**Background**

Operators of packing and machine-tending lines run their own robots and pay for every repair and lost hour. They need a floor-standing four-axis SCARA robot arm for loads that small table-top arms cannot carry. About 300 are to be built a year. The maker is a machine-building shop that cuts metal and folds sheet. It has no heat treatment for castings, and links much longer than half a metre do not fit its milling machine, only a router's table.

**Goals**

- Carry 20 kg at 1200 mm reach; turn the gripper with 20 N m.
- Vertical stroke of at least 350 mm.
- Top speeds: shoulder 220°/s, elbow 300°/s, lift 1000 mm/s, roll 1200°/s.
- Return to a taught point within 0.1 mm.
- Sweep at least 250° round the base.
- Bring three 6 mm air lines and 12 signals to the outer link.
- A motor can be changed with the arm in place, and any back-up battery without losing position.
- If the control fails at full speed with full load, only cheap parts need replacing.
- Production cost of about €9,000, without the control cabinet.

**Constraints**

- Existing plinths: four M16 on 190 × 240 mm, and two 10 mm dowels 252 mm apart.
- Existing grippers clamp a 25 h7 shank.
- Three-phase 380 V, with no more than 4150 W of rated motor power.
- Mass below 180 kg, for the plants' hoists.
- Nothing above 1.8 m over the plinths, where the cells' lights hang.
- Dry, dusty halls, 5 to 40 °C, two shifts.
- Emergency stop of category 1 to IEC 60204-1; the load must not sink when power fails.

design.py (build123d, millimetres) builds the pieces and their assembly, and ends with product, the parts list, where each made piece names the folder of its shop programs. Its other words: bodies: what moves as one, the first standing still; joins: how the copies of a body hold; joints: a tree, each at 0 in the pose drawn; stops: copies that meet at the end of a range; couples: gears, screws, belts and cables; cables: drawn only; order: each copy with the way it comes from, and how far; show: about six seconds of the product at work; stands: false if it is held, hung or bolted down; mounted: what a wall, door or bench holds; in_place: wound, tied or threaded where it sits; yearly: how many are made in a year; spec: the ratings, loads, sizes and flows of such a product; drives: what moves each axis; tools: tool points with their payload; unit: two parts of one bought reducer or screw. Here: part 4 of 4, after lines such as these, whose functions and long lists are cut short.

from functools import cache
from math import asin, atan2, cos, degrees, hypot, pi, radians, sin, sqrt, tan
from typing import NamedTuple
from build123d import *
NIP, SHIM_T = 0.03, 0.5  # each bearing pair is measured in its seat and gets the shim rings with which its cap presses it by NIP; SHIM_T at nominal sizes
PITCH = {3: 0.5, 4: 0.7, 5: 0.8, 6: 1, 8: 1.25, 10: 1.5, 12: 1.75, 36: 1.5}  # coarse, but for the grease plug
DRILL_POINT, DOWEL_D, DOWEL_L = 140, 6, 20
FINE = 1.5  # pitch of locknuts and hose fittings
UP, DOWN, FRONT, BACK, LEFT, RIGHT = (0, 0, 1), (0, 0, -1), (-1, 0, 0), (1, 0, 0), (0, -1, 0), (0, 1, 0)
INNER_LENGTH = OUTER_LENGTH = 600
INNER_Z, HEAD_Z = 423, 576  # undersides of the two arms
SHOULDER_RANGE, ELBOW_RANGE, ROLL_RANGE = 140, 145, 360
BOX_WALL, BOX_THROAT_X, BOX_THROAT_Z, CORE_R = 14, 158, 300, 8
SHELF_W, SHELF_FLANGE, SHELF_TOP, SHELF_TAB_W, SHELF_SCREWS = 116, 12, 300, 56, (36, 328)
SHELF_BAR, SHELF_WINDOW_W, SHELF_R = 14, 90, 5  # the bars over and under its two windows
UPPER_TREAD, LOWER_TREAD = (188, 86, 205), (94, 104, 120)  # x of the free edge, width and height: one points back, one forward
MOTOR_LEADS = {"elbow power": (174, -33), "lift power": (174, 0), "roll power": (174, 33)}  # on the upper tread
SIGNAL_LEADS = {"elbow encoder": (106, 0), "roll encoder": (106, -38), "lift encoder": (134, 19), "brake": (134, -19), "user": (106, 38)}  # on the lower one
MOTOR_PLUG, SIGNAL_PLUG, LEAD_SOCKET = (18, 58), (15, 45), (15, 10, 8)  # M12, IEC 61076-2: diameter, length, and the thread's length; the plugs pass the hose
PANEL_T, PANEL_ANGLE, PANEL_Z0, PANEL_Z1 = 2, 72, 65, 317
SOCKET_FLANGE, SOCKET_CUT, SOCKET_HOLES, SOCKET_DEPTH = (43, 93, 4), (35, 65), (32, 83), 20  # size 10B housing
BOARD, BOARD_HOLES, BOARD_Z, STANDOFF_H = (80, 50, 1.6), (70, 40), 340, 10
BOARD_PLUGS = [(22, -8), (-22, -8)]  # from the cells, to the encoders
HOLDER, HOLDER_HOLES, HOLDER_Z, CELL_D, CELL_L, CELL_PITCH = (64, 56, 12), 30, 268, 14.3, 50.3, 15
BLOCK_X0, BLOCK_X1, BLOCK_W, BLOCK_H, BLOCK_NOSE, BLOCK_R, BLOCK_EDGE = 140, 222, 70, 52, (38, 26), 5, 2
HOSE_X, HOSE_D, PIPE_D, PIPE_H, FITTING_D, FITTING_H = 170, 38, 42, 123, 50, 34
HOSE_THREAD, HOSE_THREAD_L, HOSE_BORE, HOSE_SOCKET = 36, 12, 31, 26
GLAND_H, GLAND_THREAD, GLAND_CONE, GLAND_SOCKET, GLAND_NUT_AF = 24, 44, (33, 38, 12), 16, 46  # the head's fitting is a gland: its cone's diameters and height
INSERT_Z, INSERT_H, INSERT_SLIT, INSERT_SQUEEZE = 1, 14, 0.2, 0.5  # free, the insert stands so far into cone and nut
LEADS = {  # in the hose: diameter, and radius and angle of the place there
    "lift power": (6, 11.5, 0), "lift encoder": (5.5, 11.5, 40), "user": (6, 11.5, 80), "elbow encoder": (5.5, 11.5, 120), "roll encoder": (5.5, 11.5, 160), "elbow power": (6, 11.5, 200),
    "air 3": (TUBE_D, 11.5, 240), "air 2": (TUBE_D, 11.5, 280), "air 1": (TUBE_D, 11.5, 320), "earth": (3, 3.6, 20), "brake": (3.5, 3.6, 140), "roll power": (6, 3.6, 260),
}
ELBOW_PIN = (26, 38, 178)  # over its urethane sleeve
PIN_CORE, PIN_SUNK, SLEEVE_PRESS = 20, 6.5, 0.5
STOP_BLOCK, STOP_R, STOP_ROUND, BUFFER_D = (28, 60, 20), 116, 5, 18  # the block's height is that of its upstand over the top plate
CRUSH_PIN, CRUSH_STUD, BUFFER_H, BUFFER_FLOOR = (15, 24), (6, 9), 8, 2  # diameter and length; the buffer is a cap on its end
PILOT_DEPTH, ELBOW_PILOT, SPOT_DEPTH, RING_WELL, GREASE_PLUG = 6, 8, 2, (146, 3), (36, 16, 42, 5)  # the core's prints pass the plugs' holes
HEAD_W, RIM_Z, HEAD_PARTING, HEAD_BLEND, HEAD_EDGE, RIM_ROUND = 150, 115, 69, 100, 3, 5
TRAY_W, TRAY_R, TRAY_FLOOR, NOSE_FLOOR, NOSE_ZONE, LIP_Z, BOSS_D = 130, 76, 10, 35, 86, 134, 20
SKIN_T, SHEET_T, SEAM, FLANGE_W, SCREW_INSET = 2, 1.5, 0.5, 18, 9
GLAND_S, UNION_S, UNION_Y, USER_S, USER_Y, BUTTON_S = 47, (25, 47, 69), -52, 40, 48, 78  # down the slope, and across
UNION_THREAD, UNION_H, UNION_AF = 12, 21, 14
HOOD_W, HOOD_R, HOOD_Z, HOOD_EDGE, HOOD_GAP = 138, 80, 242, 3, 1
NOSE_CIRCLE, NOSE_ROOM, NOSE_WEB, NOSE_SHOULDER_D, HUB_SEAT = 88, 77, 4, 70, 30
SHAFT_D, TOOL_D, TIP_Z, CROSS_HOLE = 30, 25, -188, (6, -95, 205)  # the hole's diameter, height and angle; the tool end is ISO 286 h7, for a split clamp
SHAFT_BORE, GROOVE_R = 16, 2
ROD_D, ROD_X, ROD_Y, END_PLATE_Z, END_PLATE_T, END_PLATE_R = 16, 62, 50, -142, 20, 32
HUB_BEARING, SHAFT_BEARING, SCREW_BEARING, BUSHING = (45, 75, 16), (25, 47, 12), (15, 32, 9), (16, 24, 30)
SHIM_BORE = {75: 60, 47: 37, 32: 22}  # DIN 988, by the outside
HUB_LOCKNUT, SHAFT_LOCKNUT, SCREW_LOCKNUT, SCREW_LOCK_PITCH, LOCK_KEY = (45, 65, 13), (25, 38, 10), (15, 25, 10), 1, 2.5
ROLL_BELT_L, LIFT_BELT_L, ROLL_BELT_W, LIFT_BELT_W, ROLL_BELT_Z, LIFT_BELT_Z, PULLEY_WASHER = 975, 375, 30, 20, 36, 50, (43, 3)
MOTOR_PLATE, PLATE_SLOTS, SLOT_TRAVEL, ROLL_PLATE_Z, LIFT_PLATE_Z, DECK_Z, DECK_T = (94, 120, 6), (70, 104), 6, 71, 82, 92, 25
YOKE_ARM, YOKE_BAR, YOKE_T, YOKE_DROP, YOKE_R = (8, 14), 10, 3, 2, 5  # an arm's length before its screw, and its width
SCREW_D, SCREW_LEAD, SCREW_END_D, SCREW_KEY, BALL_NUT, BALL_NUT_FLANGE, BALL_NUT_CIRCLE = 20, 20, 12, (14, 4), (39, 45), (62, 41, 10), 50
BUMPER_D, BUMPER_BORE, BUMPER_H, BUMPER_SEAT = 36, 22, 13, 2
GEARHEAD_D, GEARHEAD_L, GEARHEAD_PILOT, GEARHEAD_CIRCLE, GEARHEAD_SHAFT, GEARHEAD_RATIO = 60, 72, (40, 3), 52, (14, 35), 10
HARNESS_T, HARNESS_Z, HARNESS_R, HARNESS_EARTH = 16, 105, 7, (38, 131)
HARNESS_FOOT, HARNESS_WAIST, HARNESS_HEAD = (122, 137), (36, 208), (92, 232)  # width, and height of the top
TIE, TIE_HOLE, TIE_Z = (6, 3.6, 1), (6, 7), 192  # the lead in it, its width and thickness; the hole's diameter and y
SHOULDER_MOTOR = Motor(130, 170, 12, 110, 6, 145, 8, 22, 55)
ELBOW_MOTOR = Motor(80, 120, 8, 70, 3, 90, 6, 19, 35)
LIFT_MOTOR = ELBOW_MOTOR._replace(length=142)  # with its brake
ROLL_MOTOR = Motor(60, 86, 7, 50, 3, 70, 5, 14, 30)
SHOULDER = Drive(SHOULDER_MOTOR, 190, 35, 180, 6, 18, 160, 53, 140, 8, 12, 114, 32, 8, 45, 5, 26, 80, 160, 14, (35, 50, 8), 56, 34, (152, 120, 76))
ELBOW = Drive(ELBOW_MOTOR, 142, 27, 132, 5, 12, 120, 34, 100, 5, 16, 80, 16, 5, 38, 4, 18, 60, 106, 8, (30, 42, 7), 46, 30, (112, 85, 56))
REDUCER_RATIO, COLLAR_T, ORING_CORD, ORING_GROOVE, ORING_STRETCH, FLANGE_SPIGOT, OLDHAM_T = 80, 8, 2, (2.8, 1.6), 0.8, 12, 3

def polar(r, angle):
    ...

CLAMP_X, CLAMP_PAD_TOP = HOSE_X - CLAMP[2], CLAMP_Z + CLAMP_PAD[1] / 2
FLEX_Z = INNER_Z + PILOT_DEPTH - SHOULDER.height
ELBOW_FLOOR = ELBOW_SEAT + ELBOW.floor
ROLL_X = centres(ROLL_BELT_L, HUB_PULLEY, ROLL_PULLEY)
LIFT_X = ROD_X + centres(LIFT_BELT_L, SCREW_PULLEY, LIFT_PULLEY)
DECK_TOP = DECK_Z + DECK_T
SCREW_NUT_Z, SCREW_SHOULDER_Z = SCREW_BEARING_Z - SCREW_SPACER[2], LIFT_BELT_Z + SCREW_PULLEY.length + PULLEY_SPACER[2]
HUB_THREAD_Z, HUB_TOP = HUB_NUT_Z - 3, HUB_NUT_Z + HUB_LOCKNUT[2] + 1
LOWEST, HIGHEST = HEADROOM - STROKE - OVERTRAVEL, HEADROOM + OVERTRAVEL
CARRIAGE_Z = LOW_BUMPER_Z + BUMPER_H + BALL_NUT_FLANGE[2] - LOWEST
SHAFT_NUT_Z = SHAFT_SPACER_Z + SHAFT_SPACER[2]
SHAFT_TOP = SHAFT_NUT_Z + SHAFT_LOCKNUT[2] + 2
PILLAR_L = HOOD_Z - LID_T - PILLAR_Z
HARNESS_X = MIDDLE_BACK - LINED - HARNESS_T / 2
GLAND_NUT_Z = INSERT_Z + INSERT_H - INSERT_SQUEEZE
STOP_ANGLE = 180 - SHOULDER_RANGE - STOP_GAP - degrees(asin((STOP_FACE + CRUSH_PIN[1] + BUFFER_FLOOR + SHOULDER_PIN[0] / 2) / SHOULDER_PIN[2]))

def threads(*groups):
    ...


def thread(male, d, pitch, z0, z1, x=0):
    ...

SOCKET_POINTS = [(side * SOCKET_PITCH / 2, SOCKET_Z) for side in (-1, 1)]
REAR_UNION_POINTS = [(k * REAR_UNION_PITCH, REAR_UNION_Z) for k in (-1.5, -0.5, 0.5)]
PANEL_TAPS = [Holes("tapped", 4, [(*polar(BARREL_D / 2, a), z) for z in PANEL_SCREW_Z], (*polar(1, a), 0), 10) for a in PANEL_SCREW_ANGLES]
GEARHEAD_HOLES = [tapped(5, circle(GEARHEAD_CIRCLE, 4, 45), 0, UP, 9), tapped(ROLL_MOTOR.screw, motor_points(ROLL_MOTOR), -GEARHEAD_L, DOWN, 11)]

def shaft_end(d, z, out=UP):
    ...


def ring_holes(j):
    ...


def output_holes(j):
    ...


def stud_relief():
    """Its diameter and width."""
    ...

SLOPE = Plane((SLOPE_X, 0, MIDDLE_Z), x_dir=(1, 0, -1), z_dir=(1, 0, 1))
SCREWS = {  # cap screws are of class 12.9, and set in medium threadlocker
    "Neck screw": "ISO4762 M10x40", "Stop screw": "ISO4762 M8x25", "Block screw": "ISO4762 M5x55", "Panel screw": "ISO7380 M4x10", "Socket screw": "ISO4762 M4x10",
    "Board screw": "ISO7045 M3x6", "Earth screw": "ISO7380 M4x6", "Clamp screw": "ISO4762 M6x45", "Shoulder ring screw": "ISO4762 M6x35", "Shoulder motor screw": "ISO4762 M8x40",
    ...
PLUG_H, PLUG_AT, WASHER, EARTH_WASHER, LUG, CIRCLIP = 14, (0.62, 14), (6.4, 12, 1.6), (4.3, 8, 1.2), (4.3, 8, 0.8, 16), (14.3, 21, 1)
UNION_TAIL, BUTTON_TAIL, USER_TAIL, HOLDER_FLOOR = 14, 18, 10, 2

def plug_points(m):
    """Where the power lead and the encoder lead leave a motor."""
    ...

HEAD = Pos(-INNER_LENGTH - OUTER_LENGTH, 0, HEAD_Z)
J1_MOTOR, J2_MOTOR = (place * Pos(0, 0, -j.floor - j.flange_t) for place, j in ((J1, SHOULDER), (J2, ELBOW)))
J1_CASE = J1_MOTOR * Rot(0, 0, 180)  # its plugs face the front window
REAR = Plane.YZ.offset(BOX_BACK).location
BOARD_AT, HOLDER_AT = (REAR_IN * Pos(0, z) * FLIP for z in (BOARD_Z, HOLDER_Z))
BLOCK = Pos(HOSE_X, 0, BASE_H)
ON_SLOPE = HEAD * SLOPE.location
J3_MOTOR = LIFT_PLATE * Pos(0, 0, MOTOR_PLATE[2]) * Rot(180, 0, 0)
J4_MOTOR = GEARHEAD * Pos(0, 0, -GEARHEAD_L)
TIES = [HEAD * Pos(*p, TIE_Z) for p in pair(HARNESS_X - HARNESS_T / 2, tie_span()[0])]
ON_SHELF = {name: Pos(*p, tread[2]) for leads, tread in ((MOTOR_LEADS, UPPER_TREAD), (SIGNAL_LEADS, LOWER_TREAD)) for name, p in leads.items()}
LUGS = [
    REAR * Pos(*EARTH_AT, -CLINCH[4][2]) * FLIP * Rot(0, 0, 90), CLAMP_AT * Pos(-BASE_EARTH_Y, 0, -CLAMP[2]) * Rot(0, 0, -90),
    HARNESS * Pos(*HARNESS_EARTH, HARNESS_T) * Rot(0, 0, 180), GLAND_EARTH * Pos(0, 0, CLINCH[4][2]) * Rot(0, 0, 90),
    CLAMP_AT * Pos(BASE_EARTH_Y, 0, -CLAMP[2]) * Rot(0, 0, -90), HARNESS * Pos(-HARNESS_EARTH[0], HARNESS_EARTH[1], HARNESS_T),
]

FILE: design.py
# ---------------------------------------------------------------- leads
HOSE_ARCH = [("base", 163, 768, 95), ("base", 113, 959, 117), ("inner arm", -136, 1166, 159), ("inner arm", -413, 1213, 182), ("outer arm", -730, 1069, 223)]  # body, x, z, heading
BEND, U_TURN = 3, 33  # a bend's radius in diameters; depth under the slope
GATHER_Z = {  # where each lead joins the bundle under the clamp
    "elbow power": 308, "lift power": 312, "roll power": 300, "elbow encoder": 316, "lift encoder": 292, "roll encoder": 308,
    "brake": 312, "user": 320, "air 1": 312, "air 2": 320, "air 3": 320, "earth": 324,
}
WINDOW_Z, TUBE_Y, BARREL_WAY = 256, -56, (90, 100)  # where the signal leads pass the shelf; the tubes' lane along the box's wall; x and y of the shoulder's leads round the barrel
TUBE_WAYS = [(176, 116, 216, 304), (156, 122, 206, 292), (156, 130, 198, 264)]  # x and z of each tube's loop, and x and z of its top
TRAY_LEAD = (38, 152)  # y and z past the roll motor
POWER, SIGNAL, AIR, EARTH, SMALL_SIGNAL, BRAKE = "orange rubber", "green rubber", "blue plastic", "yellow rubber", "grey rubber", "black rubber"


def at(place, *point):
    return (place * Pos(*point)).position


def spot(body, point, way):
    return [body, [round(v, 2) for v in point], [round(v, 3) for v in way]]


def run(body, d, *points):
    """A lead's way from corner to corner, with the corners bent."""
    r, ways = BEND * d, [(b - a).normalized() for a, b in zip(points, points[1:])]
    stations = [(points[0], ways[0])]
    for corner, u, v in zip(points[1:], ways, ways[1:]):
        angle, inward = radians(u.get_angle(v)), (v - u * u.dot(v)).normalized()
        steps, first = round(2 * angle), corner - u * r * tan(angle / 2)
        turns = [angle * k / steps for k in range(steps + 1)] if steps else [angle / 2]
        stations += [(first + (u * sin(a) + inward * (1 - cos(a))) * r, u * cos(a) + inward * sin(a)) for a in turns]
    return [spot(body, *station) for station in [*stations, (points[-1], ways[-1])]]


def on_slope(s, y, depth):
    return at(ON_SLOPE, s, y, -depth)


def hose(u=0, v=0):
    """The hose's line from fitting to gland, or a lead's in it, u outward in the arch and v across."""
    start = [spot("base", at(BLOCK, u, v, BLOCK_H + PIPE_H + FITTING_H + h), UP) for h in (1 - HOSE_SOCKET, 4)]
    arch = [spot(body, (x + polar(u, a - 90)[0], v, z + polar(u, a - 90)[1]), (polar(1, a)[0], 0, polar(1, a)[1])) for body, x, z, a in HOSE_ARCH]
    return start + arch + [spot("outer arm", on_slope(GLAND_S - u, v, -FITTING_H - h), -SLOPE.z_dir) for h in (4, 1 - GLAND_SOCKET)]


def socket_pin(k, x, y, out=0):
    return at(REAR * Pos(*SOCKET_POINTS[k]), x, y, PANEL_T - SOCKET_DEPTH - out)


def into_plug(place, m, k, straight, y=0):
    x, _, z = plug_points(m)[k]
    return at(place, x + straight, y, z), at(place, x, y, z)


def into_lug(k, straight=12):
    return at(LUGS[k], LUG[3] + straight, 0, 2), at(LUGS[k], LUG[3], 0, 2)


def into_slope(s, y, depth):
    return on_slope(s, y, U_TURN), on_slope(s, y, depth)


def past_roll_motor(side):
    """Down the harness bracket, through its tie, round its waist and back along the tray."""
    tie, (y, z), x = TIES[side > 0], TRAY_LEAD, HARNESS_X - HARNESS_T
    return at(tie, -TIE[0] / 2, 0, 28), at(tie, -TIE[0] / 2, 0, -14), at(HEAD, x - 10, side * y, z), at(HEAD, ROLL_X + 45, side * y, z)


def to_roll_motor(k, side):
    """Past the harness bracket's waist."""
    y, z = side * (HARNESS_WAIST[0] / 2 + 10), HARNESS_WAIST[1] - 12
    return at(HEAD, HARNESS_X - 30, y, z), at(HEAD, HARNESS_X + 16, y, z), *into_plug(J4_MOTOR, ROLL_MOTOR, k, 14)


def past_bracket_waist(y):
    return [at(HEAD, HARNESS_X + k * HARNESS_T, y, TRAY_LEAD[1] + 16) for k in (-1.5, 1.2)]


def to_lift_motor(k, side):
    """A loop hangs before the plug, so that a hand can mate it."""
    way_in = into_plug(J3_MOTOR, LIFT_MOTOR, k, 20, -side * 6)
    x, y, z = way_in[0].X, side * 46, HEAD_Z + RIM_Z
    return Vector(x - 8, y, HEAD_Z + HOOD_Z), Vector(x - 8, y, z), Vector(x, way_in[0].Y, z), *way_in


def cable(body, d, finish, *points):
    return {"d": d, "finish": finish, "through": run(body, d, *points)}


def from_panel(start, x, z):
    """From a socket's pin forward to x, and down to z. The loops that follow let the panel be laid 180 mm off with all plugs in."""
    return start, Vector(x, start.Y, start.Z), Vector(x, start.Y, z)


def to_shelf(name, finish, start, x0, z0, x1, z1):
    """Its loop runs forward along z0 to x1, and back along z1."""
    tail = at(ON_SHELF[name], 0, 0, -UNION_TAIL)
    return cable("base", LEADS[name][0], finish, *from_panel(start, x0, z0), Vector(x1, start.Y, z0), Vector(x1, tail.Y, z1), Vector(tail.X, tail.Y, z1), tail)


def to_shoulder_motor(d, finish, start, k, side, x, z):
    """Round the barrel's wall, so that the motor can be lowered."""
    way_in = into_plug(J1_CASE, SHOULDER_MOTOR, k, BEND * d + 2, -4 * side)
    return cable("base", d, finish, *from_panel(start, x, z), Vector(BARREL_WAY[0], start.Y, z), Vector(0, side * BARREL_WAY[1], z), Vector(way_in[0].X, way_in[0].Y, z), *way_in)


def from_shelf(name):
    if name in MOTOR_LEADS:
        return [at(ON_SHELF[name], 0, 0, LEAD_SOCKET[1] + MOTOR_PLUG[1] + h) for h in (0, 14)]
    return [*[at(ON_SHELF[name], 0, 0, LEAD_SOCKET[1] + SIGNAL_PLUG[1] + h) for h in (0, 46)], Vector(CLAMP_X, SIGNAL_LEADS[name][1] * 2 / 3, WINDOW_Z)]


def from_union(k):
    """A tube pushes into the rear panel's union, and rises in the box's corner, clear of the plugs."""
    start, (x0, z0, x1, z1) = at(REAR, *REAR_UNION_POINTS[k], PANEL_T - UNION_TAIL), TUBE_WAYS[k]
    return [start, Vector(x0, start.Y, start.Z), Vector(x0, TUBE_Y, z0), Vector(x1, TUBE_Y, z0), Vector(x1, TUBE_Y, z1)]


def lead(name, finish, depth, *end, start=None):
    """From its plug on the shelf, or from start, up through clamp and hose, on to that depth under the slope, and to its end."""
    d, r, angle = LEADS[name]
    u, v = polar(r, angle)
    rise = run("base", d, *(start or from_shelf(name)), Vector(HOSE_X + u, v, GATHER_Z[name]), at(BLOCK, u, v, 0))
    fall = run("outer arm", d, on_slope(GLAND_S - u, v, 0), on_slope(GLAND_S - u, v, depth), *end)
    return {"d": d, "finish": finish, "through": rise + hose(u, v) + fall}


# ---------------------------------------------------------------- product
def copies(name, last, first=1):
    return [f"{name}-{k}" for k in range(first, last + 1)]


def one(*names):
    return [f"{name}-1" for name in names]


def made(name, material, finish, **more):
    return {name: {"folder": name.lower().replace(" ", "_"), "material": material, "finish": finish, **more}}


def bought(name, what, finish="steel", material="steel", **more):
    return {name: {"bought": what, "finish": finish, "material": material, **more}}

def servo(name, m, what, grams):
    return {**bought(f"{name} motor", what, "black paint", "aluminium", grams=grams[0]), **bought(f"{name} rotor", what, grams=grams[1], threads=[] if m is ROLL_MOTOR else threads(*shaft_end(m.shaft, m.shaft_l)))}


def reducer(name, j, size, grams):
    what = f"strain wave reducer size {size} ratio {REDUCER_RATIO}, hat type with Oldham coupling, sealed crossed roller bearing and tapped rings"
    return {
        **bought(f"{name} flexspline", what, "blackened steel", grams=grams[0], threads=threads(*ring_holes(j))),
        **bought(f"{name} circular spline", what, "blackened steel", grams=grams[1], threads=threads(*output_holes(j))),
        **bought(f"{name} wave generator", what, grams=grams[2]),
        **bought(f"{name} seal", "radial lip seal {}x{}x{} NBR".format(*j.seal), "black rubber", "rubber NBR"),
        **{f"{name} {where} O-ring": {"bought": f"ORING {bore}x{ORING_CORD}", "material": "rubber NBR"} for where, bore in zip(("outer", "inner", "flange"), j.orings)},
    }


def bearing(name, what, grams):
    return {**bought(f"{name} bearing outer", what, grams=round(0.65 * grams)), **bought(f"{name} bearing inner", what, grams=round(0.35 * grams))}


def m12(name, what):
    """A panel socket and its plug; their names take the place of the braces."""
    _, height, deep = LEAD_SOCKET
    return {
        **bought(name.format("socket"), f"M12 panel socket, {what}", "nickel", "brass", grams=15, threads=thread(True, UNION_THREAD, 1, 0, -UNION_TAIL) + thread(False, UNION_THREAD, 1, height, height - deep - 1)),
        **bought(name.format("plug"), f"M12 cable plug, {what}", "black plastic", "PA6", grams=20, threads=thread(True, UNION_THREAD, 1, height, height - deep)),
    }


def put(names, way=UP, travel=60, **more):
    return {"put": one(names) if isinstance(names, str) else names, "from": list(way), "travel": travel, **more}


def group(name, first, *steps):
    return {"group": name, "steps": [{"put": one(first) if isinstance(first, str) else first}, *steps]}


def rings(name, k=1):
    return [f"{name} bearing outer-{k}", f"{name} bearing inner-{k}"]


def drive_steps(name, j, washer, dowel, out, back, *pressure_ring):
    """A joint's motor comes from the back of its floor, and its reducer from the output's side."""
    return [
        group(f"{name} flange", f"{name} flange", put(f"{name} seal", out), put(f"{name} flange O-ring", out)),
        put([f"@{name} flange"], back, 160),
        put(copies(f"{name} flange screw", 2), back, 160),
        *pressure_ring,
        put(one(f"{name} motor", f"{name} rotor"), back, 200),
        put(copies(f"{name} motor screw", 4), back, 200),
        put(f"{name} adapter", out, 90),
        group(f"{name} reducer", one(f"{name} flexspline", f"{name} circular spline", f"{name} wave generator"), put(f"{name} outer O-ring", back), put(f"{name} inner O-ring", out)),
        put([f"@{name} reducer"], out, 90),
        put(copies(f"{name} ring screw", j.ring_count), back, 200),
        put(copies(f"{name} wave screw", 4), out),
        put(washer, out),
        put(f"{name} end screw", out),
        put([dowel], out),
    ]


def tension_steps(k):
    """The plate's screws go in loose, and are tightened once the tension screw has drawn the belt taut."""
    return [put(copies("Plate washer", 2 * k, 2 * k - 1), UP, 200), {"put": [f"Tension yoke-{k}"], "path": [[YOKE_BAR, 0, 0], [0, 0, 200]]}, put(copies("Plate screw", 4 * k, 4 * k - 3), UP, 200), put([f"Tension screw-{k}"], BACK, 25)]


def earth_steps(k, way, travel):
    return [put([f"Earth {name}-{k}"], way, travel) for name in ("lug", "washer", "screw")]


def both_flanks(name, first, count, inward=False):
    """Steps for count copies on the near flank and as many on the far one."""
    return [put(copies(name, first + (k + 1) * count - 1, first + k * count), way, 20) for k, way in enumerate((RIGHT, LEFT) if inward else (LEFT, RIGHT))]


def vertical(name, on, moves, x, z, limit=None):
    return {"name": name, "type": "hinge", "on": on, "moves": moves, "at": [x, 0, z], "axis": list(UP), **({"range": [-limit, limit]} if limit else {})}


WHITE, ALLOY, SHEET, MILD, C45 = "#e9e9e6 paint", "aluminium 6061-T6", "aluminium 5052-H32", "mild steel S235", "steel C45"
TOUGH = "alloy steel 42CrMo4"  # bar, quenched and tempered to a yield of 750 MPa
CAST = "aluminium A356"  # the foundry delivers the arms heat-treated to T6
TOOL_X = -INNER_LENGTH - OUTER_LENGTH
SLOPE_OUT, SLOPE_IN = (1, 0, 1), (-1, 0, -1)
BALL_SCREW, BALL_SPLINE = f"ball screw {SCREW_D}x{SCREW_LEAD} with flanged nut, ends machined", f"ball spline {SHAFT_D}, hollow, with flanged nut, ends machined"
GEARBOX = f"planetary gearbox {GEARHEAD_D} mm, ratio {GEARHEAD_RATIO}, 15 Nm, 1200 N radial"
CODINGS = {
    "Motor lead {}": "K-coded, 4 poles and earth, 630 V 12 A",  # elbow
    "Motor lead {} S": "S-coded, 3 poles and earth, 630 V 12 A",  # lift
    "Motor lead {} M": "M-coded, 5 poles and earth, 630 V 8 A",  # roll
    "Signal lead {} A": "A-coded, 8 poles, screened, 30 V 2 A",  # elbow's encoder
    "Signal lead {} X": "X-coded, 8 poles, screened, 50 V 0.5 A",  # lift's encoder
    "Signal lead {} Y": "Y-coded, 8 poles, screened, 30 V 0.5 A",  # roll's encoder
    "Signal lead {} T": "T-coded, 4 poles, 63 V 12 A",  # brake
    "Signal lead {}": "A-coded, 12 poles, 30 V 1.5 A",  # user
}
SIGNAL_PLUGS = {f"Signal lead plug{coding}": SIGNAL_LEADS[name][1] for coding, name in (("", "user"), (" A", "elbow encoder"), (" Y", "roll encoder"), (" X", "lift encoder"), (" T", "brake"))}

product = {
    "name": "SCARA robot, 1200 mm reach, 20 kg payload",
    "yearly": 300,
    "pieces": {
        **made("Pedestal", "cast iron", WHITE),
        **made("Top plate", "cast iron", WHITE),
        **made("Front panel", "steel DC01", WHITE),
        **made("Connector panel", "steel DC01", WHITE),
        **made("Hose block", ALLOY, WHITE, threads=thread(False, HOSE_THREAD, FINE, BLOCK_H, BLOCK_H - HOSE_THREAD_L - 2 * FINE)),
        **made("Hose pipe", ALLOY, "#3a3a3a anodised aluminium", threads=thread(True, HOSE_THREAD, FINE, -HOSE_THREAD_L, -2 * FINE) + thread(False, HOSE_THREAD, FINE, PIPE_H, PIPE_H - HOSE_THREAD_L - 2 * FINE)),
        **made("Stop block", TOUGH, "zinc steel"),
        **made("Shoulder pin", TOUGH, "brass"),
        **made("Elbow pin", TOUGH, "blackened steel"),
        **made("Battery board", "FR4", "green plastic"),
        **made("Shoulder flange", ALLOY, "aluminium"),
        **made("Elbow flange", ALLOY, "aluminium"),
        **made("Shoulder adapter", C45, "blackened steel"),
        **made("Elbow adapter", C45, "blackened steel"),
        **made("End washer", TOUGH, "blackened steel"),
        **made("Inner arm", CAST, WHITE),
        **made("Shoulder lid", SHEET, WHITE),
        **made("Elbow lid", SHEET, WHITE),
        **made("Outer arm", CAST, WHITE),
        **made("Tower cover", SHEET, WHITE),
        **made("Tower back", SHEET, WHITE),
        **made("Middle side", SHEET, WHITE),
        **made("Middle panel", SHEET, WHITE),
        **made("Gland plate", "steel DC01", "zinc steel"),
        **made("Elbow cover wall", SHEET, WHITE),
        **made("Elbow cover top", SHEET, WHITE),
        **made("Harness bracket", ALLOY, "aluminium"),
        **made("Nose flange", C45, "#b4b6b8 nickel"),
        **made("Spline hub", C45, "blackened steel", threads=thread(True, HUB_BEARING[0], FINE, HUB_TOP, HUB_THREAD_Z)),
        **made("Hub pulley", ALLOY, "aluminium"),
        **made("Roll pulley", ALLOY, "aluminium"),
        **made("Screw pulley", ALLOY, "aluminium"),
        **made("Lift pulley", ALLOY, "aluminium"),
        **made("Pulley washer", C45, "zinc steel"),
        **made("Roll plate", MILD, "zinc steel"),
        **made("Lift plate", MILD, "zinc steel"),
        **made("Deck", ALLOY, "aluminium"),
        **made("Upright", ALLOY, "aluminium"),
        **made("Top bracket", ALLOY, "aluminium"),
        **made("Screw cap", ALLOY, "aluminium"),
        **made("Shaft cap", ALLOY, "aluminium"),
        **made("Carriage", ALLOY, "aluminium"),
        **made("End plate", ALLOY, "aluminium"),
        **made("Guide rod", "hardened shaft steel", "chrome"),
        **made("Plug shelf", "steel DC01", "zinc steel"),
        **made("Tension yoke", MILD, "zinc steel"),
        **made("Shoulder pressure ring", C45, "blackened steel"),
        **made("Lower pressure ring", C45, "blackened steel"),
        **made("Upper pressure ring", C45, "blackened steel"),
        **made("Crush pin", ALLOY, "aluminium", threads=thread(True, CRUSH_STUD[0], PITCH[CRUSH_STUD[0]], -CRUSH_STUD[1], -stud_relief()[1])),
        **made("Shoulder end washer", TOUGH, "blackened steel"),
        **made("Pulley spacer", TOUGH, "blackened steel"),
        **made("Screw spacer", C45, "blackened steel"),
        **made("Shaft spacer", C45, "blackened steel"),
        **servo("Shoulder", SHOULDER_MOTOR, "AC servo motor frame 130, 380 V 2 kW 6.4 Nm 3000 rpm (5000 at most), absolute encoder", (5900, 1900)),
        **servo("Elbow", ELBOW_MOTOR, "AC servo motor frame 80, 380 V 1 kW 3.2 Nm 3000 rpm (5000 at most), absolute encoder", (2000, 700)),
        **servo("Lift", LIFT_MOTOR, "AC servo motor frame 80, 380 V 750 W 2.4 Nm 3000 rpm (5000 at most), 24 V brake 3.2 Nm, absolute encoder", (2300, 700)),
        **servo("Roll", ROLL_MOTOR, "AC servo motor frame 60, 380 V 400 W 1.27 Nm 3000 rpm (5000 at most), absolute encoder", (950, 300)),
        **reducer("Shoulder", SHOULDER, 45, (2500, 3300, 1000)),
        **reducer("Elbow", ELBOW, 32, (1050, 1300, 350)),
        **bought("Gearhead", GEARBOX, "aluminium", grams=650, threads=threads(*GEARHEAD_HOLES)),
        **bought("Gearhead output", GEARBOX, grams=300, threads=threads(*shaft_end(*GEARHEAD_SHAFT))),
        **bought("Gearhead input", GEARBOX, grams=100),
        **bought("Ball screw", BALL_SCREW, grams=1250, threads=threads(*shaft_end(SCREW_END_D, LIFT_BELT_Z + 0.5, DOWN)) + thread(True, SCREW_LOCKNUT[0], SCREW_LOCK_PITCH, SCREW_SHOULDER_Z, SCREW_NUT_Z + 2)),
        **bought("Ball nut", BALL_SCREW, grams=400),
        **bought("Spline shaft", BALL_SPLINE, "chrome", grams=2800, threads=thread(True, TOOL_D, FINE, SHAFT_TOP, SHAFT_NUT_Z - 3)),
        **bought("Spline nut", BALL_SPLINE, "chrome", grams=750),
        **bearing("Hub", "sealed angular contact ball bearing, 25 degrees, matched back to back, 7009, 45x75x16", 240),
        **bearing("Shaft", "sealed angular contact ball bearing, matched, 7005, 25x47x12", 80),
        **bearing("Screw", "sealed angular contact ball bearing, matched, 7002, 15x32x9", 30),
        **{f"{name} bearing {side}": {"bought": f"BEARING {size}"} for name, size in (("Top", 6002), ("End", 6005)) for side in ("outer", "inner")},
        **bought("Ball bushing", "sealed linear ball bushing KH1630-PP, 16x24x30", grams=28),
        **bought("Hub locknut", "locknut KMK 9, M45x1.5, with locking insert", threads=thread(False, HUB_LOCKNUT[0], FINE, 0, HUB_LOCKNUT[2])),
        **bought("Shaft locknut", "locknut KMK 5, M25x1.5, with locking insert", threads=thread(False, SHAFT_LOCKNUT[0], FINE, 0, SHAFT_LOCKNUT[2])),
        **bought("Screw locknut", "precision locknut M15x1, with locking insert", threads=thread(False, SCREW_LOCKNUT[0], SCREW_LOCK_PITCH, 0, SCREW_LOCKNUT[2])),
        **{f"{name} shim": {"bought": f"shim ring DIN 988 {SHIM_BORE[d]}x{d}, {SHIM_T} thick or to measure", "material": "steel"} for name, (_, d, _) in (("Hub", HUB_BEARING), ("Shaft", SHAFT_BEARING), ("Screw", SCREW_BEARING))},
        **bought("Shaft plug", f"blanking plug for a {SHAFT_BORE} mm bore", "black rubber", "rubber NBR"),
        **bought("Hub key", "parallel key DIN 6885-3 8x5x25"),
        **bought("Screw key", "parallel key DIN 6885 4x4x14"),
        **bought("Circlip", "circlip DIN 471 15x1", "blackened steel", "spring steel", flexible=True),
        **bought("Roll belt", f"timing belt HTD {ROLL_BELT_L}-5M-{ROLL_BELT_W}, polyurethane with steel cords", "black rubber", "TPU", grams=140),
        **bought("Lift belt", f"timing belt HTD {LIFT_BELT_L}-5M-{LIFT_BELT_W}", "black rubber", "rubber CR", grams=28),
        **bought("Bumper", f"urethane bumper ring {BUMPER_D}x{BUMPER_BORE}x{BUMPER_H}, 95 Shore A", "amber rubber", "TPU"),
        **bought("Buffer", f"urethane end cap {BUFFER_D}x{BUFFER_H} for a {CRUSH_PIN[0]} mm rod, 95 Shore A", "#f2f2ee plastic", "TPU"),
        **bought("Elbow buffer", f"urethane sleeve {ELBOW_PIN[0]}x{PIN_CORE - SLEEVE_PRESS}x{ELBOW_PIN[1]}, 95 Shore A", "#c9a063 rubber", "TPU"),
        **bought("Hose fitting", "swivel conduit fitting M36x1.5 for 38 mm hose", "#3a3a3a plastic", "PA6", threads=thread(True, HOSE_THREAD, FINE, 0, -HOSE_THREAD_L)),
        **bought("Hose gland", "body of a conduit gland M36x1.5 with strain relief", "#3a3a3a plastic", "PA6", threads=thread(True, HOSE_THREAD, FINE, 0, -HOSE_THREAD_L) + thread(False, GLAND_THREAD, FINE, GLAND_H, INSERT_Z + GLAND_CONE[2])),
        **bought("Gland nut", "pressure nut M44x1.5 of a conduit gland, with a swivel for 38 mm hose", "#3a3a3a plastic", "PA6", threads=thread(True, GLAND_THREAD, FINE, GLAND_NUT_Z, GLAND_H + 1)),
        **bought("Hose insert", f"slit conical multi-hole insert for a conduit gland, {len(LEADS)} holes, 70 Shore A", "black rubber", "rubber NBR"),
        **bought("Cable clamp", "half of a cable clamp DIN 3015 size 4, 30 mm", "green plastic", "PP"),
        **bought("Cable tie", "cable tie 100x3.6", "black plastic", "PA6", flexible=True),
        **bought("Grease plug", "screw plug DIN 908 M36x1.5 with captive seal", "zinc steel", threads=thread(True, GREASE_PLUG[0], FINE, 0, -GREASE_PLUG[1])),
        **bought("Fitting nut", "conduit locknut M36x1.5", "nickel", "brass", threads=thread(False, HOSE_THREAD, FINE, 0, 6)),
        **bought("Air union", "push-in bulkhead union for 6 mm tube, M12x1, 10 bar", "brass", "brass", threads=thread(True, UNION_THREAD, 1, 0, -UNION_TAIL)),
        **bought("Panel nut", "panel nut M12x1", "brass", "brass", threads=thread(False, UNION_THREAD, 1, 0, 4)),
        **{piece: entry for name, what in CODINGS.items() for piece, entry in m12(name, what).items()},
        **bought("Brake button", "push button 12 mm, 24 V 2 A, momentary changeover, with plug-in tabs", "black plastic", "brass", grams=10, threads=thread(True, UNION_THREAD, 1, 0, -10)),
        **bought("User socket", "heavy-duty socket size 3A, 12 poles, 50 V 5 A", "black plastic", "PA6", grams=45),
        **bought("Power socket", "heavy-duty socket size 10B with two latches, 18 poles and earth, 500 V 16 A", "light grey paint", "aluminium", grams=230),
        **bought("Signal socket", "heavy-duty socket size 10B with two latches, 42 poles and earth, 250 V 10 A", "light grey paint", "aluminium", grams=230),
        **bought("Cell holder", "holder for 4 AA cells, with a pair of leads for each", "black plastic", "PP", grams=18),
        **bought("Cell", "lithium primary cell ER14505, 3.6 V 2400 mAh", "purple plastic", grams=18),
        **bought("Earth lug", "ring terminal M4, 1.5 mm2", "tin", "copper"),
        **bought("Earth washer", "serrated lock washer DIN 6798 M4", "zinc steel", "spring steel"),
        **bought("Pillar", f"hexagon pillar M4 x {PILLAR_L}, male to female", "zinc steel", threads=thread(True, 4, PITCH[4], 0, -8) + thread(False, 4, PITCH[4], PILLAR_L, PILLAR_L - 10)),
        "Dowel": {"bought": f"ISO2338 {DOWEL_D}x{DOWEL_L}"},
        "Plate washer": {"bought": "ISO7089 M6"},
        "Standoff": {"bought": f"STANDOFF M3x{STANDOFF_H}"},
        "Clinch nut M3": {"bought": "CLINCH M3"},
        "Clinch nut M4": {"bought": "CLINCH M4"},
        **{name: {"bought": size, "finish": "stainless steel" if name in ("Panel screw", "Lid screw", "Cover screw") else "blackened steel"} for name, size in SCREWS.items()},
    },
    "bodies": {
        "base": one("Pedestal"),
        "shoulder rotor": [*one("Shoulder rotor", "Shoulder adapter", "Shoulder wave generator", "Shoulder end washer", "Shoulder end screw"), *copies("Shoulder wave screw", 4)],
        "inner arm": [
            *one("Inner arm", "Shoulder circular spline", "Elbow circular spline", "Shoulder inner O-ring", "Elbow inner O-ring", "Shoulder pin", "Shoulder pin screw", "Shoulder lid", "Elbow lid"),
            *one("Shoulder pressure ring", "Lower pressure ring"),
            *copies("Dowel", 3, 2), *copies("Shoulder output screw", SHOULDER.out_count), *copies("Elbow output screw", ELBOW.out_count), *copies("Grease plug", 2), *copies("Lid screw", 12)],
        "outer arm": [
            *one("Outer arm", "Elbow motor", "Elbow flange", "Elbow seal", "Elbow flexspline", "Elbow outer O-ring", "Elbow flange O-ring", "Elbow pin", "Elbow pin screw", "Nose flange", "Roll plate", "Gearhead", "Roll motor"),
            *one("Roll belt", "Lift belt", "Lift plate", "Lift motor", "Deck", "Screw cap", "Upright", "Top bracket", "Top bearing outer", "Harness bracket", "Tower cover", "Tower back", "Middle panel"),
            *one("Gland plate", "Hose gland", "Hose insert", "Gland nut", "Fitting nut", "Brake button", "User socket", "Elbow cover wall", "Elbow cover top"),
            *one("Upper pressure ring", "Elbow buffer", "Hub shim", "Screw shim"), *copies("Elbow flange screw", 2), *copies("Tension yoke", 2), *copies("Tension screw", 2),
            "Clinch nut M4-10", *copies("Earth lug", 4, 3), *copies("Earth washer", 4, 3), *copies("Earth screw", 4, 3), "Earth lug-6", "Earth washer-6", "Earth screw-6", *copies("Cable tie", 2),
            *copies("Elbow motor screw", 4), *copies("Elbow ring screw", ELBOW.ring_count), *copies("Hub bearing outer", 2), *copies("Nose screw", 6), *copies("Ball bushing", 2), *copies("Gearhead screw", 4),
            *copies("Roll motor screw", 4), *copies("Lift motor screw", 4), *copies("Plate washer", 8), *copies("Plate screw", 8), *copies("Deck screw", 4), *copies("Dowel", 5, 4),
            *copies("Screw bearing outer", 2), *copies("Cap screw", 4), *copies("Bumper", 2), *copies("Upright screw", 2), *copies("Bracket screw", 2), *copies("Harness screw", 2), *copies("Gland screw", 2),
            *copies("Middle side", 2), *copies("Clinch nut M3", 16), *copies("Cover screw", 26), *copies("Air union", 6, 4), *copies("Panel nut", 15, 12), *copies("Pillar", 4), *copies("Lid screw", 16, 13)],
        "elbow rotor": [*one("Elbow rotor", "Elbow adapter", "Elbow wave generator", "End washer", "Elbow end screw"), *copies("Elbow wave screw", 4)],
        "lift frame": [
            *one("Carriage", "Ball nut", "Shaft cap", "Shaft shim", "End plate", "End bearing outer"), *copies("Ball nut screw", 4), *copies("Shaft bearing outer", 2), *copies("Cap screw", 8, 5),
            *copies("Guide rod", 2), *copies("Upper rod screw", 2), *copies("Lower rod screw", 2)],
        "ball screw": [*one("Ball screw", "Screw key", "Screw spacer", "Screw locknut", "Pulley spacer", "Screw pulley", "Top bearing inner", "Circlip"), "Pulley washer-2", "Pulley screw-2", *copies("Screw bearing inner", 2)],
        "lift rotor": [*one("Lift rotor", "Lift pulley", "Lift pulley screw"), "End washer-2"],
        "tool shaft": [*one("Spline shaft", "Shaft spacer", "Shaft locknut", "Shaft plug", "End bearing inner"), *copies("Shaft bearing inner", 2)],
        "spline hub": [*one("Spline hub", "Spline nut", "Hub key", "Hub pulley", "Hub locknut"), *copies("Hub bearing inner", 2), *copies("Spline nut screw", 4)],
        "gearhead output": one("Gearhead output", "Roll pulley", "Pulley washer", "Pulley screw"),
        "roll rotor": one("Roll rotor", "Gearhead input"),
    },
    "joins": [
        *[[f"Dowel-{k}", f"{host}-1", "press"] for k, host in enumerate(("Pedestal", "Shoulder circular spline", "Elbow circular spline", "Deck", "Top bracket"), 1)],  # m6 in H7 with retaining compound
        *[[c, "Connector panel-1", "press"] for c in copies("Clinch nut M4", 9) + copies("Standoff", 6)],
        *[[c, "Tower back-1", "press"] for c in copies("Clinch nut M3", 10)],
        *[[c, "Middle panel-1", "press"] for c in copies("Clinch nut M3", 16, 11)],
        *[[c, "Cell holder-1", "snap"] for c in copies("Cell", 4)],
        *[[c, "Outer arm-1", "press"] for c in copies("Ball bushing", 2)],
        *[[c, "Harness bracket-1", "tie"] for c in copies("Cable tie", 2)],
        ["Clinch nut M4-10", "Gland plate-1", "press"],
        *[[f"Buffer-{k}", f"Crush pin-{k}", "press"] for k in (1, 2)],
        ["Elbow buffer-1", "Elbow pin-1", "press"],
        ["Hose insert-1", "Hose gland-1", "press"],
        ["Shaft plug-1", "Spline shaft-1", "press"],
        ["Shoulder seal-1", "Shoulder flange-1", "press"],
        ["Elbow seal-1", "Elbow flange-1", "press"],
        ["Bumper-1", "Screw cap-1", "glue"],
        ["Bumper-2", "Top bracket-1", "glue"],
        ["Circlip-1", "Ball screw-1", "snap"],
        ["End bearing inner-1", "Spline shaft-1", "press"],
        ["Elbow cover top-1", "Elbow cover wall-1", "weld"],  # TIG, dressed flush
    ],
    "joints": [
        vertical("shoulder", "base", "inner arm", 0, INNER_Z - 25, SHOULDER_RANGE),
        vertical("elbow", "inner arm", "outer arm", -INNER_LENGTH, HEAD_Z - 4, ELBOW_RANGE),
        {"name": "lift", "type": "slide", "on": "outer arm", "moves": "lift frame", "at": [TOOL_X + ROD_X, 0, HEAD_Z], "axis": list(UP), "range": [LOWEST, HIGHEST]},  # the controller stays the overtravel off both bumpers
        vertical("roll", "lift frame", "tool shaft", TOOL_X, HEAD_Z + CARRIAGE_Z, ROLL_RANGE),
        vertical("shoulder rotor", "base", "shoulder rotor", 0, FLEX_Z),
        vertical("elbow rotor", "outer arm", "elbow rotor", -INNER_LENGTH, HEAD_Z + ELBOW_FLOOR),
        vertical("ball screw", "outer arm", "ball screw", TOOL_X + ROD_X, HEAD_Z + DECK_TOP),
        vertical("lift rotor", "outer arm", "lift rotor", TOOL_X + LIFT_X, HEAD_Z + DECK_TOP),
        vertical("spline hub", "outer arm", "spline hub", TOOL_X, HEAD_Z + HUB_SEAT / 2),
        vertical("gearhead output", "outer arm", "gearhead output", TOOL_X + ROLL_X, HEAD_Z + DECK_Z),
        vertical("roll rotor", "outer arm", "roll rotor", TOOL_X + ROLL_X, HEAD_Z + LIP_Z),
    ],
    "stops": [
        {"joint": "lift", "at": LOWEST, "between": ["Ball nut-1", "Bumper-1"]},
        {"joint": "lift", "at": HIGHEST, "between": ["Ball nut-1", "Bumper-2"]},
    ],
    "couples": [
        {"follows": "shoulder rotor", "drive": "shoulder", "ratio": REDUCER_RATIO + 1, "between": one("Shoulder wave generator", "Shoulder circular spline"), "unit": True},
        {"follows": "elbow rotor", "drive": "elbow", "ratio": -REDUCER_RATIO - 1, "between": one("Elbow wave generator", "Elbow flexspline"), "unit": True},
        {"follows": "ball screw", "drive": "lift", "ratio": -360 / SCREW_LEAD, "between": one("Ball screw", "Ball nut"), "unit": True},
        {"follows": "lift rotor", "drive": "ball screw", "between": one("Lift pulley", "Screw pulley"), "belt": "Lift belt-1"},
        {"follows": "spline hub", "drive": "roll", "ratio": 1, "between": one("Spline nut", "Spline shaft"), "unit": True},
        {"follows": "gearhead output", "drive": "spline hub", "between": one("Roll pulley", "Hub pulley"), "belt": "Roll belt-1"},
        {"follows": "roll rotor", "drive": "gearhead output", "ratio": GEARHEAD_RATIO, "between": one("Gearhead input", "Gearhead output"), "unit": True},
    ],
    # The speeds are each axis's own most. With 20 kg the controller keeps the lift under 5 m/s2, and the tool under 12 m/s2 sideways, centrifugal part included:
    # stretched, the shoulder then makes 180 degrees a second, and 220 inside a radius of 810. Weight, lift, and the centrifugal and tangential forces of all links
    # tilt the reducers' bearings with 1020 and 450 Nm at most, of the 1130 and 580 that they allow, and the spline nut and hub with 125 and 140 Nm.
    # With a lighter load it raises both limits as far as these moments stay the same.
    # Keep-out, set in the controller at the works: the room behind the rear panel, out to x = 400, 180 wide and up to z = 260, belongs to the sockets' hoods and their leads' bends.
    # While the shoulder is past 85 degrees and the elbow past 130 on the same side, the lift stays above -120, and higher by the length of the tool
    "drives": [
        {"joint": "shoulder", "by": one("Shoulder motor", "Shoulder rotor"), "rated": 380, "peak": 900, "speed": 220},
        {"joint": "elbow", "by": one("Elbow motor", "Elbow rotor"), "rated": 150, "peak": 390, "speed": 300},
        {"joint": "lift", "by": one("Lift motor", "Lift rotor"), "rated": 650, "peak": 1900, "speed": 1000, "brake": True},
        {"joint": "roll", "by": one("Roll motor", "Roll rotor"), "rated": 22, "peak": 28, "speed": 1200},  # the drive limits the peak to 700 N of belt pull; the 12 teeth in mesh bear about 1050
    ],
    "tools": [{"on": "Spline shaft-1", "at": [TOOL_X, 0, HEAD_Z + TIP_Z], "payload_kg": 20}],
    # The cabinet's stop button opens a safety relay (stop category 1, IEC 60204-1): the drives brake all axes, the loaded shoulder from full speed in 0.4 s and 40 degrees;
    # after 0.5 s the relay cuts the four drives and lets the lift's brake fall in. A drive that is cut, trips or loses the mains shorts its motor through its dynamic-brake relay and resistors.
    # Rails, all from the cabinet, which holds their fuses; each lead that goes on into the hose has an M12 plug of its own coding on the shelf:
    #   motor power, three-phase 380 V from four drives, on the power socket: shoulder 6 A (16 A peak, 4 x 1.5 mm2); elbow 3 A (9 A), lift 2.5 A (7 A), roll 1.5 A (2 A), each 4 x 0.5 mm2
    #   brake, 24 V 0.5 A, on the power socket: three cores bring the lift drive's brake output, 24 V and 0 V to the release button; it passes the first on to the brake, or the second while pressed
    #   encoders, 5 V 0.2 A each with RS-485 from their drives, on the signal socket: one screened lead to each motor
    #   encoder back-up, 3.6 V 0.2 mA from four cells, each with its fuse and diode on the battery board; from there to the signal socket, where it joins the four encoder leads
    #   user signals, 24 V 1 A a core, 12 cores from the signal socket to the user socket; air, 8 bar, three tubes from union to union
    #   earth, 1.5 mm2: from the power socket to the lugs on rear panel and pedestal, from there through the hose to the harness bracket, and on to the gland plate, one wire to each lug and screw; each motor has its own in its power lead
    "cables": [
        {"d": HOSE_D, "finish": "#3a3a3a plastic", "through": hose()},
        to_shoulder_motor(9, POWER, socket_pin(0, 4, 24), 0, -1, 172, 74),
        to_shoulder_motor(5.5, SIGNAL, socket_pin(1, 12, -16), 1, 1, 178, 56),
        to_shelf("elbow power", POWER, socket_pin(0, -4, -16), 180, 54, 130, 92),
        to_shelf("lift power", POWER, socket_pin(0, -12, -24), 176, 98, 130, 80),
        to_shelf("roll power", POWER, socket_pin(0, 4, -16), 182, 62, 120, 94),
        to_shelf("brake", BRAKE, socket_pin(0, 10, 0), 192, 56, 90, 94),
        to_shelf("elbow encoder", SIGNAL, socket_pin(1, 12, 0), 160, 74, 50, 86),
        to_shelf("lift encoder", SIGNAL, socket_pin(1, -2, -8), 172, 100, 70, 66),
        to_shelf("roll encoder", SIGNAL, socket_pin(1, 0, -24), 184, 72, 60, 82),
        to_shelf("user", SMALL_SIGNAL, socket_pin(1, -12, 0), 160, 54, 60, 84),
        lead("elbow power", POWER, 28, *past_roll_motor(-1), *into_plug(J2_MOTOR, ELBOW_MOTOR, 0, 25)),
        lead("elbow encoder", SIGNAL, 28, *past_roll_motor(1), *into_plug(J2_MOTOR, ELBOW_MOTOR, 1, 25)),
        lead("lift power", POWER, 26, *to_lift_motor(0, -1)),
        lead("lift encoder", SIGNAL, 26, *to_lift_motor(1, 1)),
        lead("roll power", POWER, 24, *to_roll_motor(0, -1)),
        lead("roll encoder", SIGNAL, 22, *to_roll_motor(1, 1)),
        lead("user", SMALL_SIGNAL, U_TURN, *into_slope(USER_S, USER_Y, SHEET_T + USER_TAIL)),
        lead("brake", BRAKE, U_TURN, *into_slope(BUTTON_S, USER_Y - 2, BUTTON_TAIL)),
        *[lead(f"air {k + 1}", AIR, U_TURN, *into_slope(s, UNION_Y, UNION_TAIL), start=from_union(k)) for k, s in enumerate(UNION_S)],
        cable("outer arm", 3.5, BRAKE, *into_slope(BUTTON_S, USER_Y + 2, BUTTON_TAIL)[::-1], *into_plug(J3_MOTOR, LIFT_MOTOR, 0, 12, -6)),
        lead("earth", EARTH, 26, *past_bracket_waist(-30), *into_lug(5, 18), start=[*into_lug(4, 8)[::-1], Vector(HOSE_X + 10, 26, SHELF_TOP + 4)]),
        cable("outer arm", 3, EARTH, *into_lug(3)[::-1], at(HEAD, HARNESS_X - 1.5 * HARNESS_T, 30, HARNESS_HEAD[1] + 8), *past_bracket_waist(30), *into_lug(2, 18)),
        cable("base", 3, EARTH, socket_pin(0, 12, -24), socket_pin(0, 12, -24, 20), *into_lug(0, 20)),
        cable("base", 3, EARTH, *from_panel(socket_pin(0, 12, 16), UPPER_TREAD[0], 130), *[Vector(UPPER_TREAD[0], TUBE_Y + 4, z) for z in (130, SHELF_TOP + 8)], *into_lug(1, 8)),
        cable("base", 3.5, "red rubber", at(HOLDER_AT, BOARD_PLUGS[0][0], HOLDER[1] / 2, 13), at(BOARD_AT, *BOARD_PLUGS[0], 13), at(BOARD_AT, *BOARD_PLUGS[0], BOARD[2])),
        cable("base", 4, SMALL_SIGNAL, at(BOARD_AT, *BOARD_PLUGS[1], BOARD[2]), at(BOARD_AT, *BOARD_PLUGS[1], 22), *[Vector(UPPER_TREAD[0] + 10, 50, z) for z in (BOX_THROAT_Z, UPPER_TREAD[2] - 5)], socket_pin(1, -10, 8, 18), socket_pin(1, -10, 8)),
    ],
    "order": [
        {"put": one("Pedestal")},
        put("Dowel"),
        group("shoulder drive", "Top plate", *drive_steps("Shoulder", SHOULDER, "Shoulder end washer", "Dowel-2", UP, DOWN)),
        put(["@shoulder drive"], UP, 260),
        put(copies("Neck screw", 8)),
        put(copies("Stop block", 2)),
        put(copies("Stop screw", 4)),
        *[put([f"{name}-{k}"], (*polar(1, side * (STOP_ANGLE + 90)), 0), 45) for k, side in ((1, -1), (2, 1)) for name in ("Crush pin", "Buffer")],
        put("Hose block"),
        put(copies("Block screw", 4), UP, 80),
        put("Hose pipe"),
        put("Hose fitting"),
        group("inner arm", "Inner arm", put("Shoulder pin", DOWN), put("Shoulder pin screw", DOWN, 80)),
        put(["@inner arm"], UP, 200),
        put("Shoulder pressure ring", UP, 160), put(copies("Shoulder output screw", SHOULDER.out_count), UP, 160), put("Grease plug", UP, 160),
        group(
            "head", "Outer arm",
            *drive_steps("Elbow", ELBOW, "End washer", "Dowel-3", DOWN, UP, put("Upper pressure ring", UP, 160)),
            put("Elbow pin", DOWN), put("Elbow pin screw", UP, 130), put("Elbow buffer", DOWN),
            put(copies("Ball bushing", 2), DOWN),
            put(rings("Hub", 2), DOWN), put(rings("Hub", 1), DOWN),
            group("nose flange", "Nose flange", put("Hub shim")),
            put(["@nose flange"], DOWN), put(copies("Nose screw", 6), DOWN),
            put("Spline hub", DOWN, 120), {"put": one("Hub key"), "path": [[6, 0, 0], [0, 0, 120]]},
            put("Hub pulley", UP, 130), put("Hub locknut", UP, 130),
            group(
                "roll drive", "Roll plate",
                put(one("Gearhead", "Gearhead output", "Gearhead input")), put(copies("Gearhead screw", 4), DOWN),
                put(one("Roll motor", "Roll rotor")), put(copies("Roll motor screw", 4), UP, 110),
                put("Roll pulley", DOWN), put("Roll belt", DOWN), put("Pulley washer", DOWN), put("Pulley screw", DOWN)),
            put(["@roll drive"], UP, 140), *tension_steps(1),
            group(
                "lift", "Deck",
                put(rings("Screw", 1)), put(rings("Screw", 2)), put("Screw shim"), put("Screw cap"), put(copies("Cap screw", 4)), put("Bumper"),
                put(["Dowel-4"]), put("Upright"), put(copies("Upright screw", 2), DOWN),
                group("screw", "Carriage", put(one("Ball screw", "Ball nut"), DOWN, 120), put(copies("Ball nut screw", 4), DOWN)),
                put(["@screw"], UP, 560), put("Screw spacer", DOWN), put("Screw locknut", DOWN), put("Pulley spacer", DOWN),
                {"put": one("Screw key"), "path": [[3, 0, 0], [0, 0, -45]]}, put("Screw pulley", DOWN), put("Lift belt", DOWN), put(["Pulley washer-2"], DOWN), put(["Pulley screw-2"], DOWN),
                group("bracket", "Top bracket", put(["Bumper-2"], DOWN), put(["Dowel-5"], DOWN)),
                put(["@bracket"]), put(copies("Bracket screw", 2)), put(rings("Top")), put("Circlip", UP, 20)),
            put(["@lift"], UP, 220),
            put(one("Spline shaft", "Spline nut"), DOWN, 640), put(copies("Spline nut screw", 4), DOWN, 200),
            put(rings("Shaft", 1)), put(rings("Shaft", 2)), put("Shaft shim"), put("Shaft spacer"), put("Shaft locknut"), put("Shaft cap"), put(copies("Cap screw", 8, 5)), put("Shaft plug", UP, 20),
            put(copies("Guide rod", 2), DOWN, 720), put(copies("Upper rod screw", 2), UP, 110),
            put(rings("End"), DOWN, 90), put("End plate", DOWN, 90), put(copies("Lower rod screw", 2), DOWN),
            put(copies("Plate washer", 8, 5)), put(copies("Deck screw", 4)),  # once the stroke has been run, and the carriage has centred the screw
            group(
                "lift drive", "Lift plate",
                put(one("Lift motor", "Lift rotor")), put(copies("Lift motor screw", 4), UP, 160),
                put("Lift pulley", DOWN), put(["End washer-2"], DOWN), put("Lift pulley screw", DOWN)),
            put(["@lift drive"], UP, 600), *tension_steps(2),  # its pulley has no lower flange, and drops into the belt
            put("Harness bracket", UP, 150), put(copies("Harness screw", 2), UP, 140),
            put(copies("Pillar", 4), UP, 140)),
        put(["@head"], UP, 250),
        put("Lower pressure ring", DOWN, 160), put(copies("Elbow output screw", ELBOW.out_count), DOWN, 160), put(["Grease plug-2"], DOWN, 160),
        group(
            "tower", "Tower back", *both_flanks("Clinch nut M3", 1, 5, True),
            put("Tower cover", FRONT, 260), *both_flanks("Cover screw", 1, 5)),
        put(["@tower"], UP, 540), *both_flanks("Cover screw", 17, 2),

        group(
            "middle cover", "Middle panel", *both_flanks("Clinch nut M3", 11, 3, True),
            group("gland plate", "Gland plate", put(["Clinch nut M4-10"], SLOPE_IN, 20), *earth_steps(4, SLOPE_IN, 20)), put(["@gland plate"], SLOPE_IN, 25),
            put("Hose gland", SLOPE_OUT), put("Fitting nut", SLOPE_IN, 25), put("Hose insert", SLOPE_OUT), put("Gland nut", SLOPE_OUT),
            put(["Brake button-1", "User socket-1", *copies("Air union", 6, 4)], SLOPE_OUT), put(copies("Panel nut", 15, 12), SLOPE_IN, 25), put(copies("Cover screw", 26, 25), SLOPE_OUT)),
        put(["@middle cover"], UP, 520), put(copies("Gland screw", 2), BACK, 25),
        *earth_steps(3, BACK, 20), *earth_steps(6, BACK, 20), {"put": copies("Cable tie", 2), "in_place": "tied"},  # the motors are plugged in through the open flanks
        put(["Middle side-1"], LEFT), put(["Middle side-2"], RIGHT), *both_flanks("Cover screw", 11, 3), *both_flanks("Cover screw", 21, 2),
        group("plug shelf", "Plug shelf", put(one(*[name.format("socket") for name in CODINGS]), UP, 25), put(copies("Panel nut", 11, 4), DOWN, 25)),
        put(["@plug shelf"], BACK, 140), put(copies("Panel screw", 16, 15), BACK, 90),
        *[{"put": one(name), "path": [[0, 0, UPPER_TREAD[2] + SHELF_BAR - LOWER_TREAD[2] + 4], [0, -y / 3, 0], [140, 0, 0]]} for name, y in SIGNAL_PLUGS.items()],  # through the shelf's upper window, the front row first
        {"put": one("Motor lead plug", "Motor lead plug S", "Motor lead plug M"), "path": [[0, 0, LEAD_SOCKET[2] + 2], [90, 0, 0]]},
        put("Cable clamp", BACK, 90), put(["Cable clamp-2"], BACK, 90), put(copies("Clamp screw", 2), BACK, 90), *earth_steps(2, BACK, 90), *earth_steps(5, BACK, 90),
        group(
            "rear panel", "Connector panel",
            put(copies("Clinch nut M4", 9), FRONT), put(copies("Standoff", 6), BACK), put(one("Power socket", "Signal socket"), BACK), put(copies("Socket screw", 8), BACK),
            put(copies("Air union", 3), BACK), put(copies("Panel nut", 3), FRONT), *earth_steps(1, FRONT, 60),
            put(one("Battery board", "Cell holder"), FRONT), put(copies("Board screw", 6), FRONT), put(copies("Cell", 4), FRONT)),
        put(["@rear panel"], BACK), put(copies("Panel screw", 14, 7), BACK),
        put("Front panel", FRONT), *[put(copies("Panel screw", 2 * k + 2, 2 * k + 1), h.out, 20) for k, h in enumerate(PANEL_TAPS)],
        group("elbow cover", "Elbow cover wall", put("Elbow cover top")),
        {"put": ["@elbow cover"], "path": [[0, 0, 5], [45, 0, 0], [0, 0, 160]]}, put(copies("Lid screw", 16, 13)),
        put("Shoulder lid"), put(copies("Lid screw", 6)), put("Elbow lid", DOWN), put(copies("Lid screw", 12, 7), DOWN),
    ],
    "show": [
        {"move": {"shoulder": 55, "elbow": 70, "roll": 90}, "seconds": 1.3},
        {"move": {"lift": -300}, "seconds": 0.6},
        {"move": {"lift": 0}, "seconds": 0.6},
        {"move": {"shoulder": -30, "elbow": -80, "roll": -270}, "seconds": 1.7},
        {"move": {"lift": -300}, "seconds": 0.6},
        {"move": {"lift": 0}, "seconds": 0.6},
        {"move": {"shoulder": 0, "elbow": 0, "roll": 0}, "seconds": 1.1},
    ],
    "stands": False,
    "mounted": one("Pedestal"),
    "spec": {"grams": 155000, "volts": 380, "watts": 4150, "loads": [{"on": "Spline shaft-1", "newtons": 200, "way": list(DOWN), "at": [TOOL_X, 0, HEAD_Z + TIP_Z]}, {"joint": "roll", "newton_metres": 20}]},
}
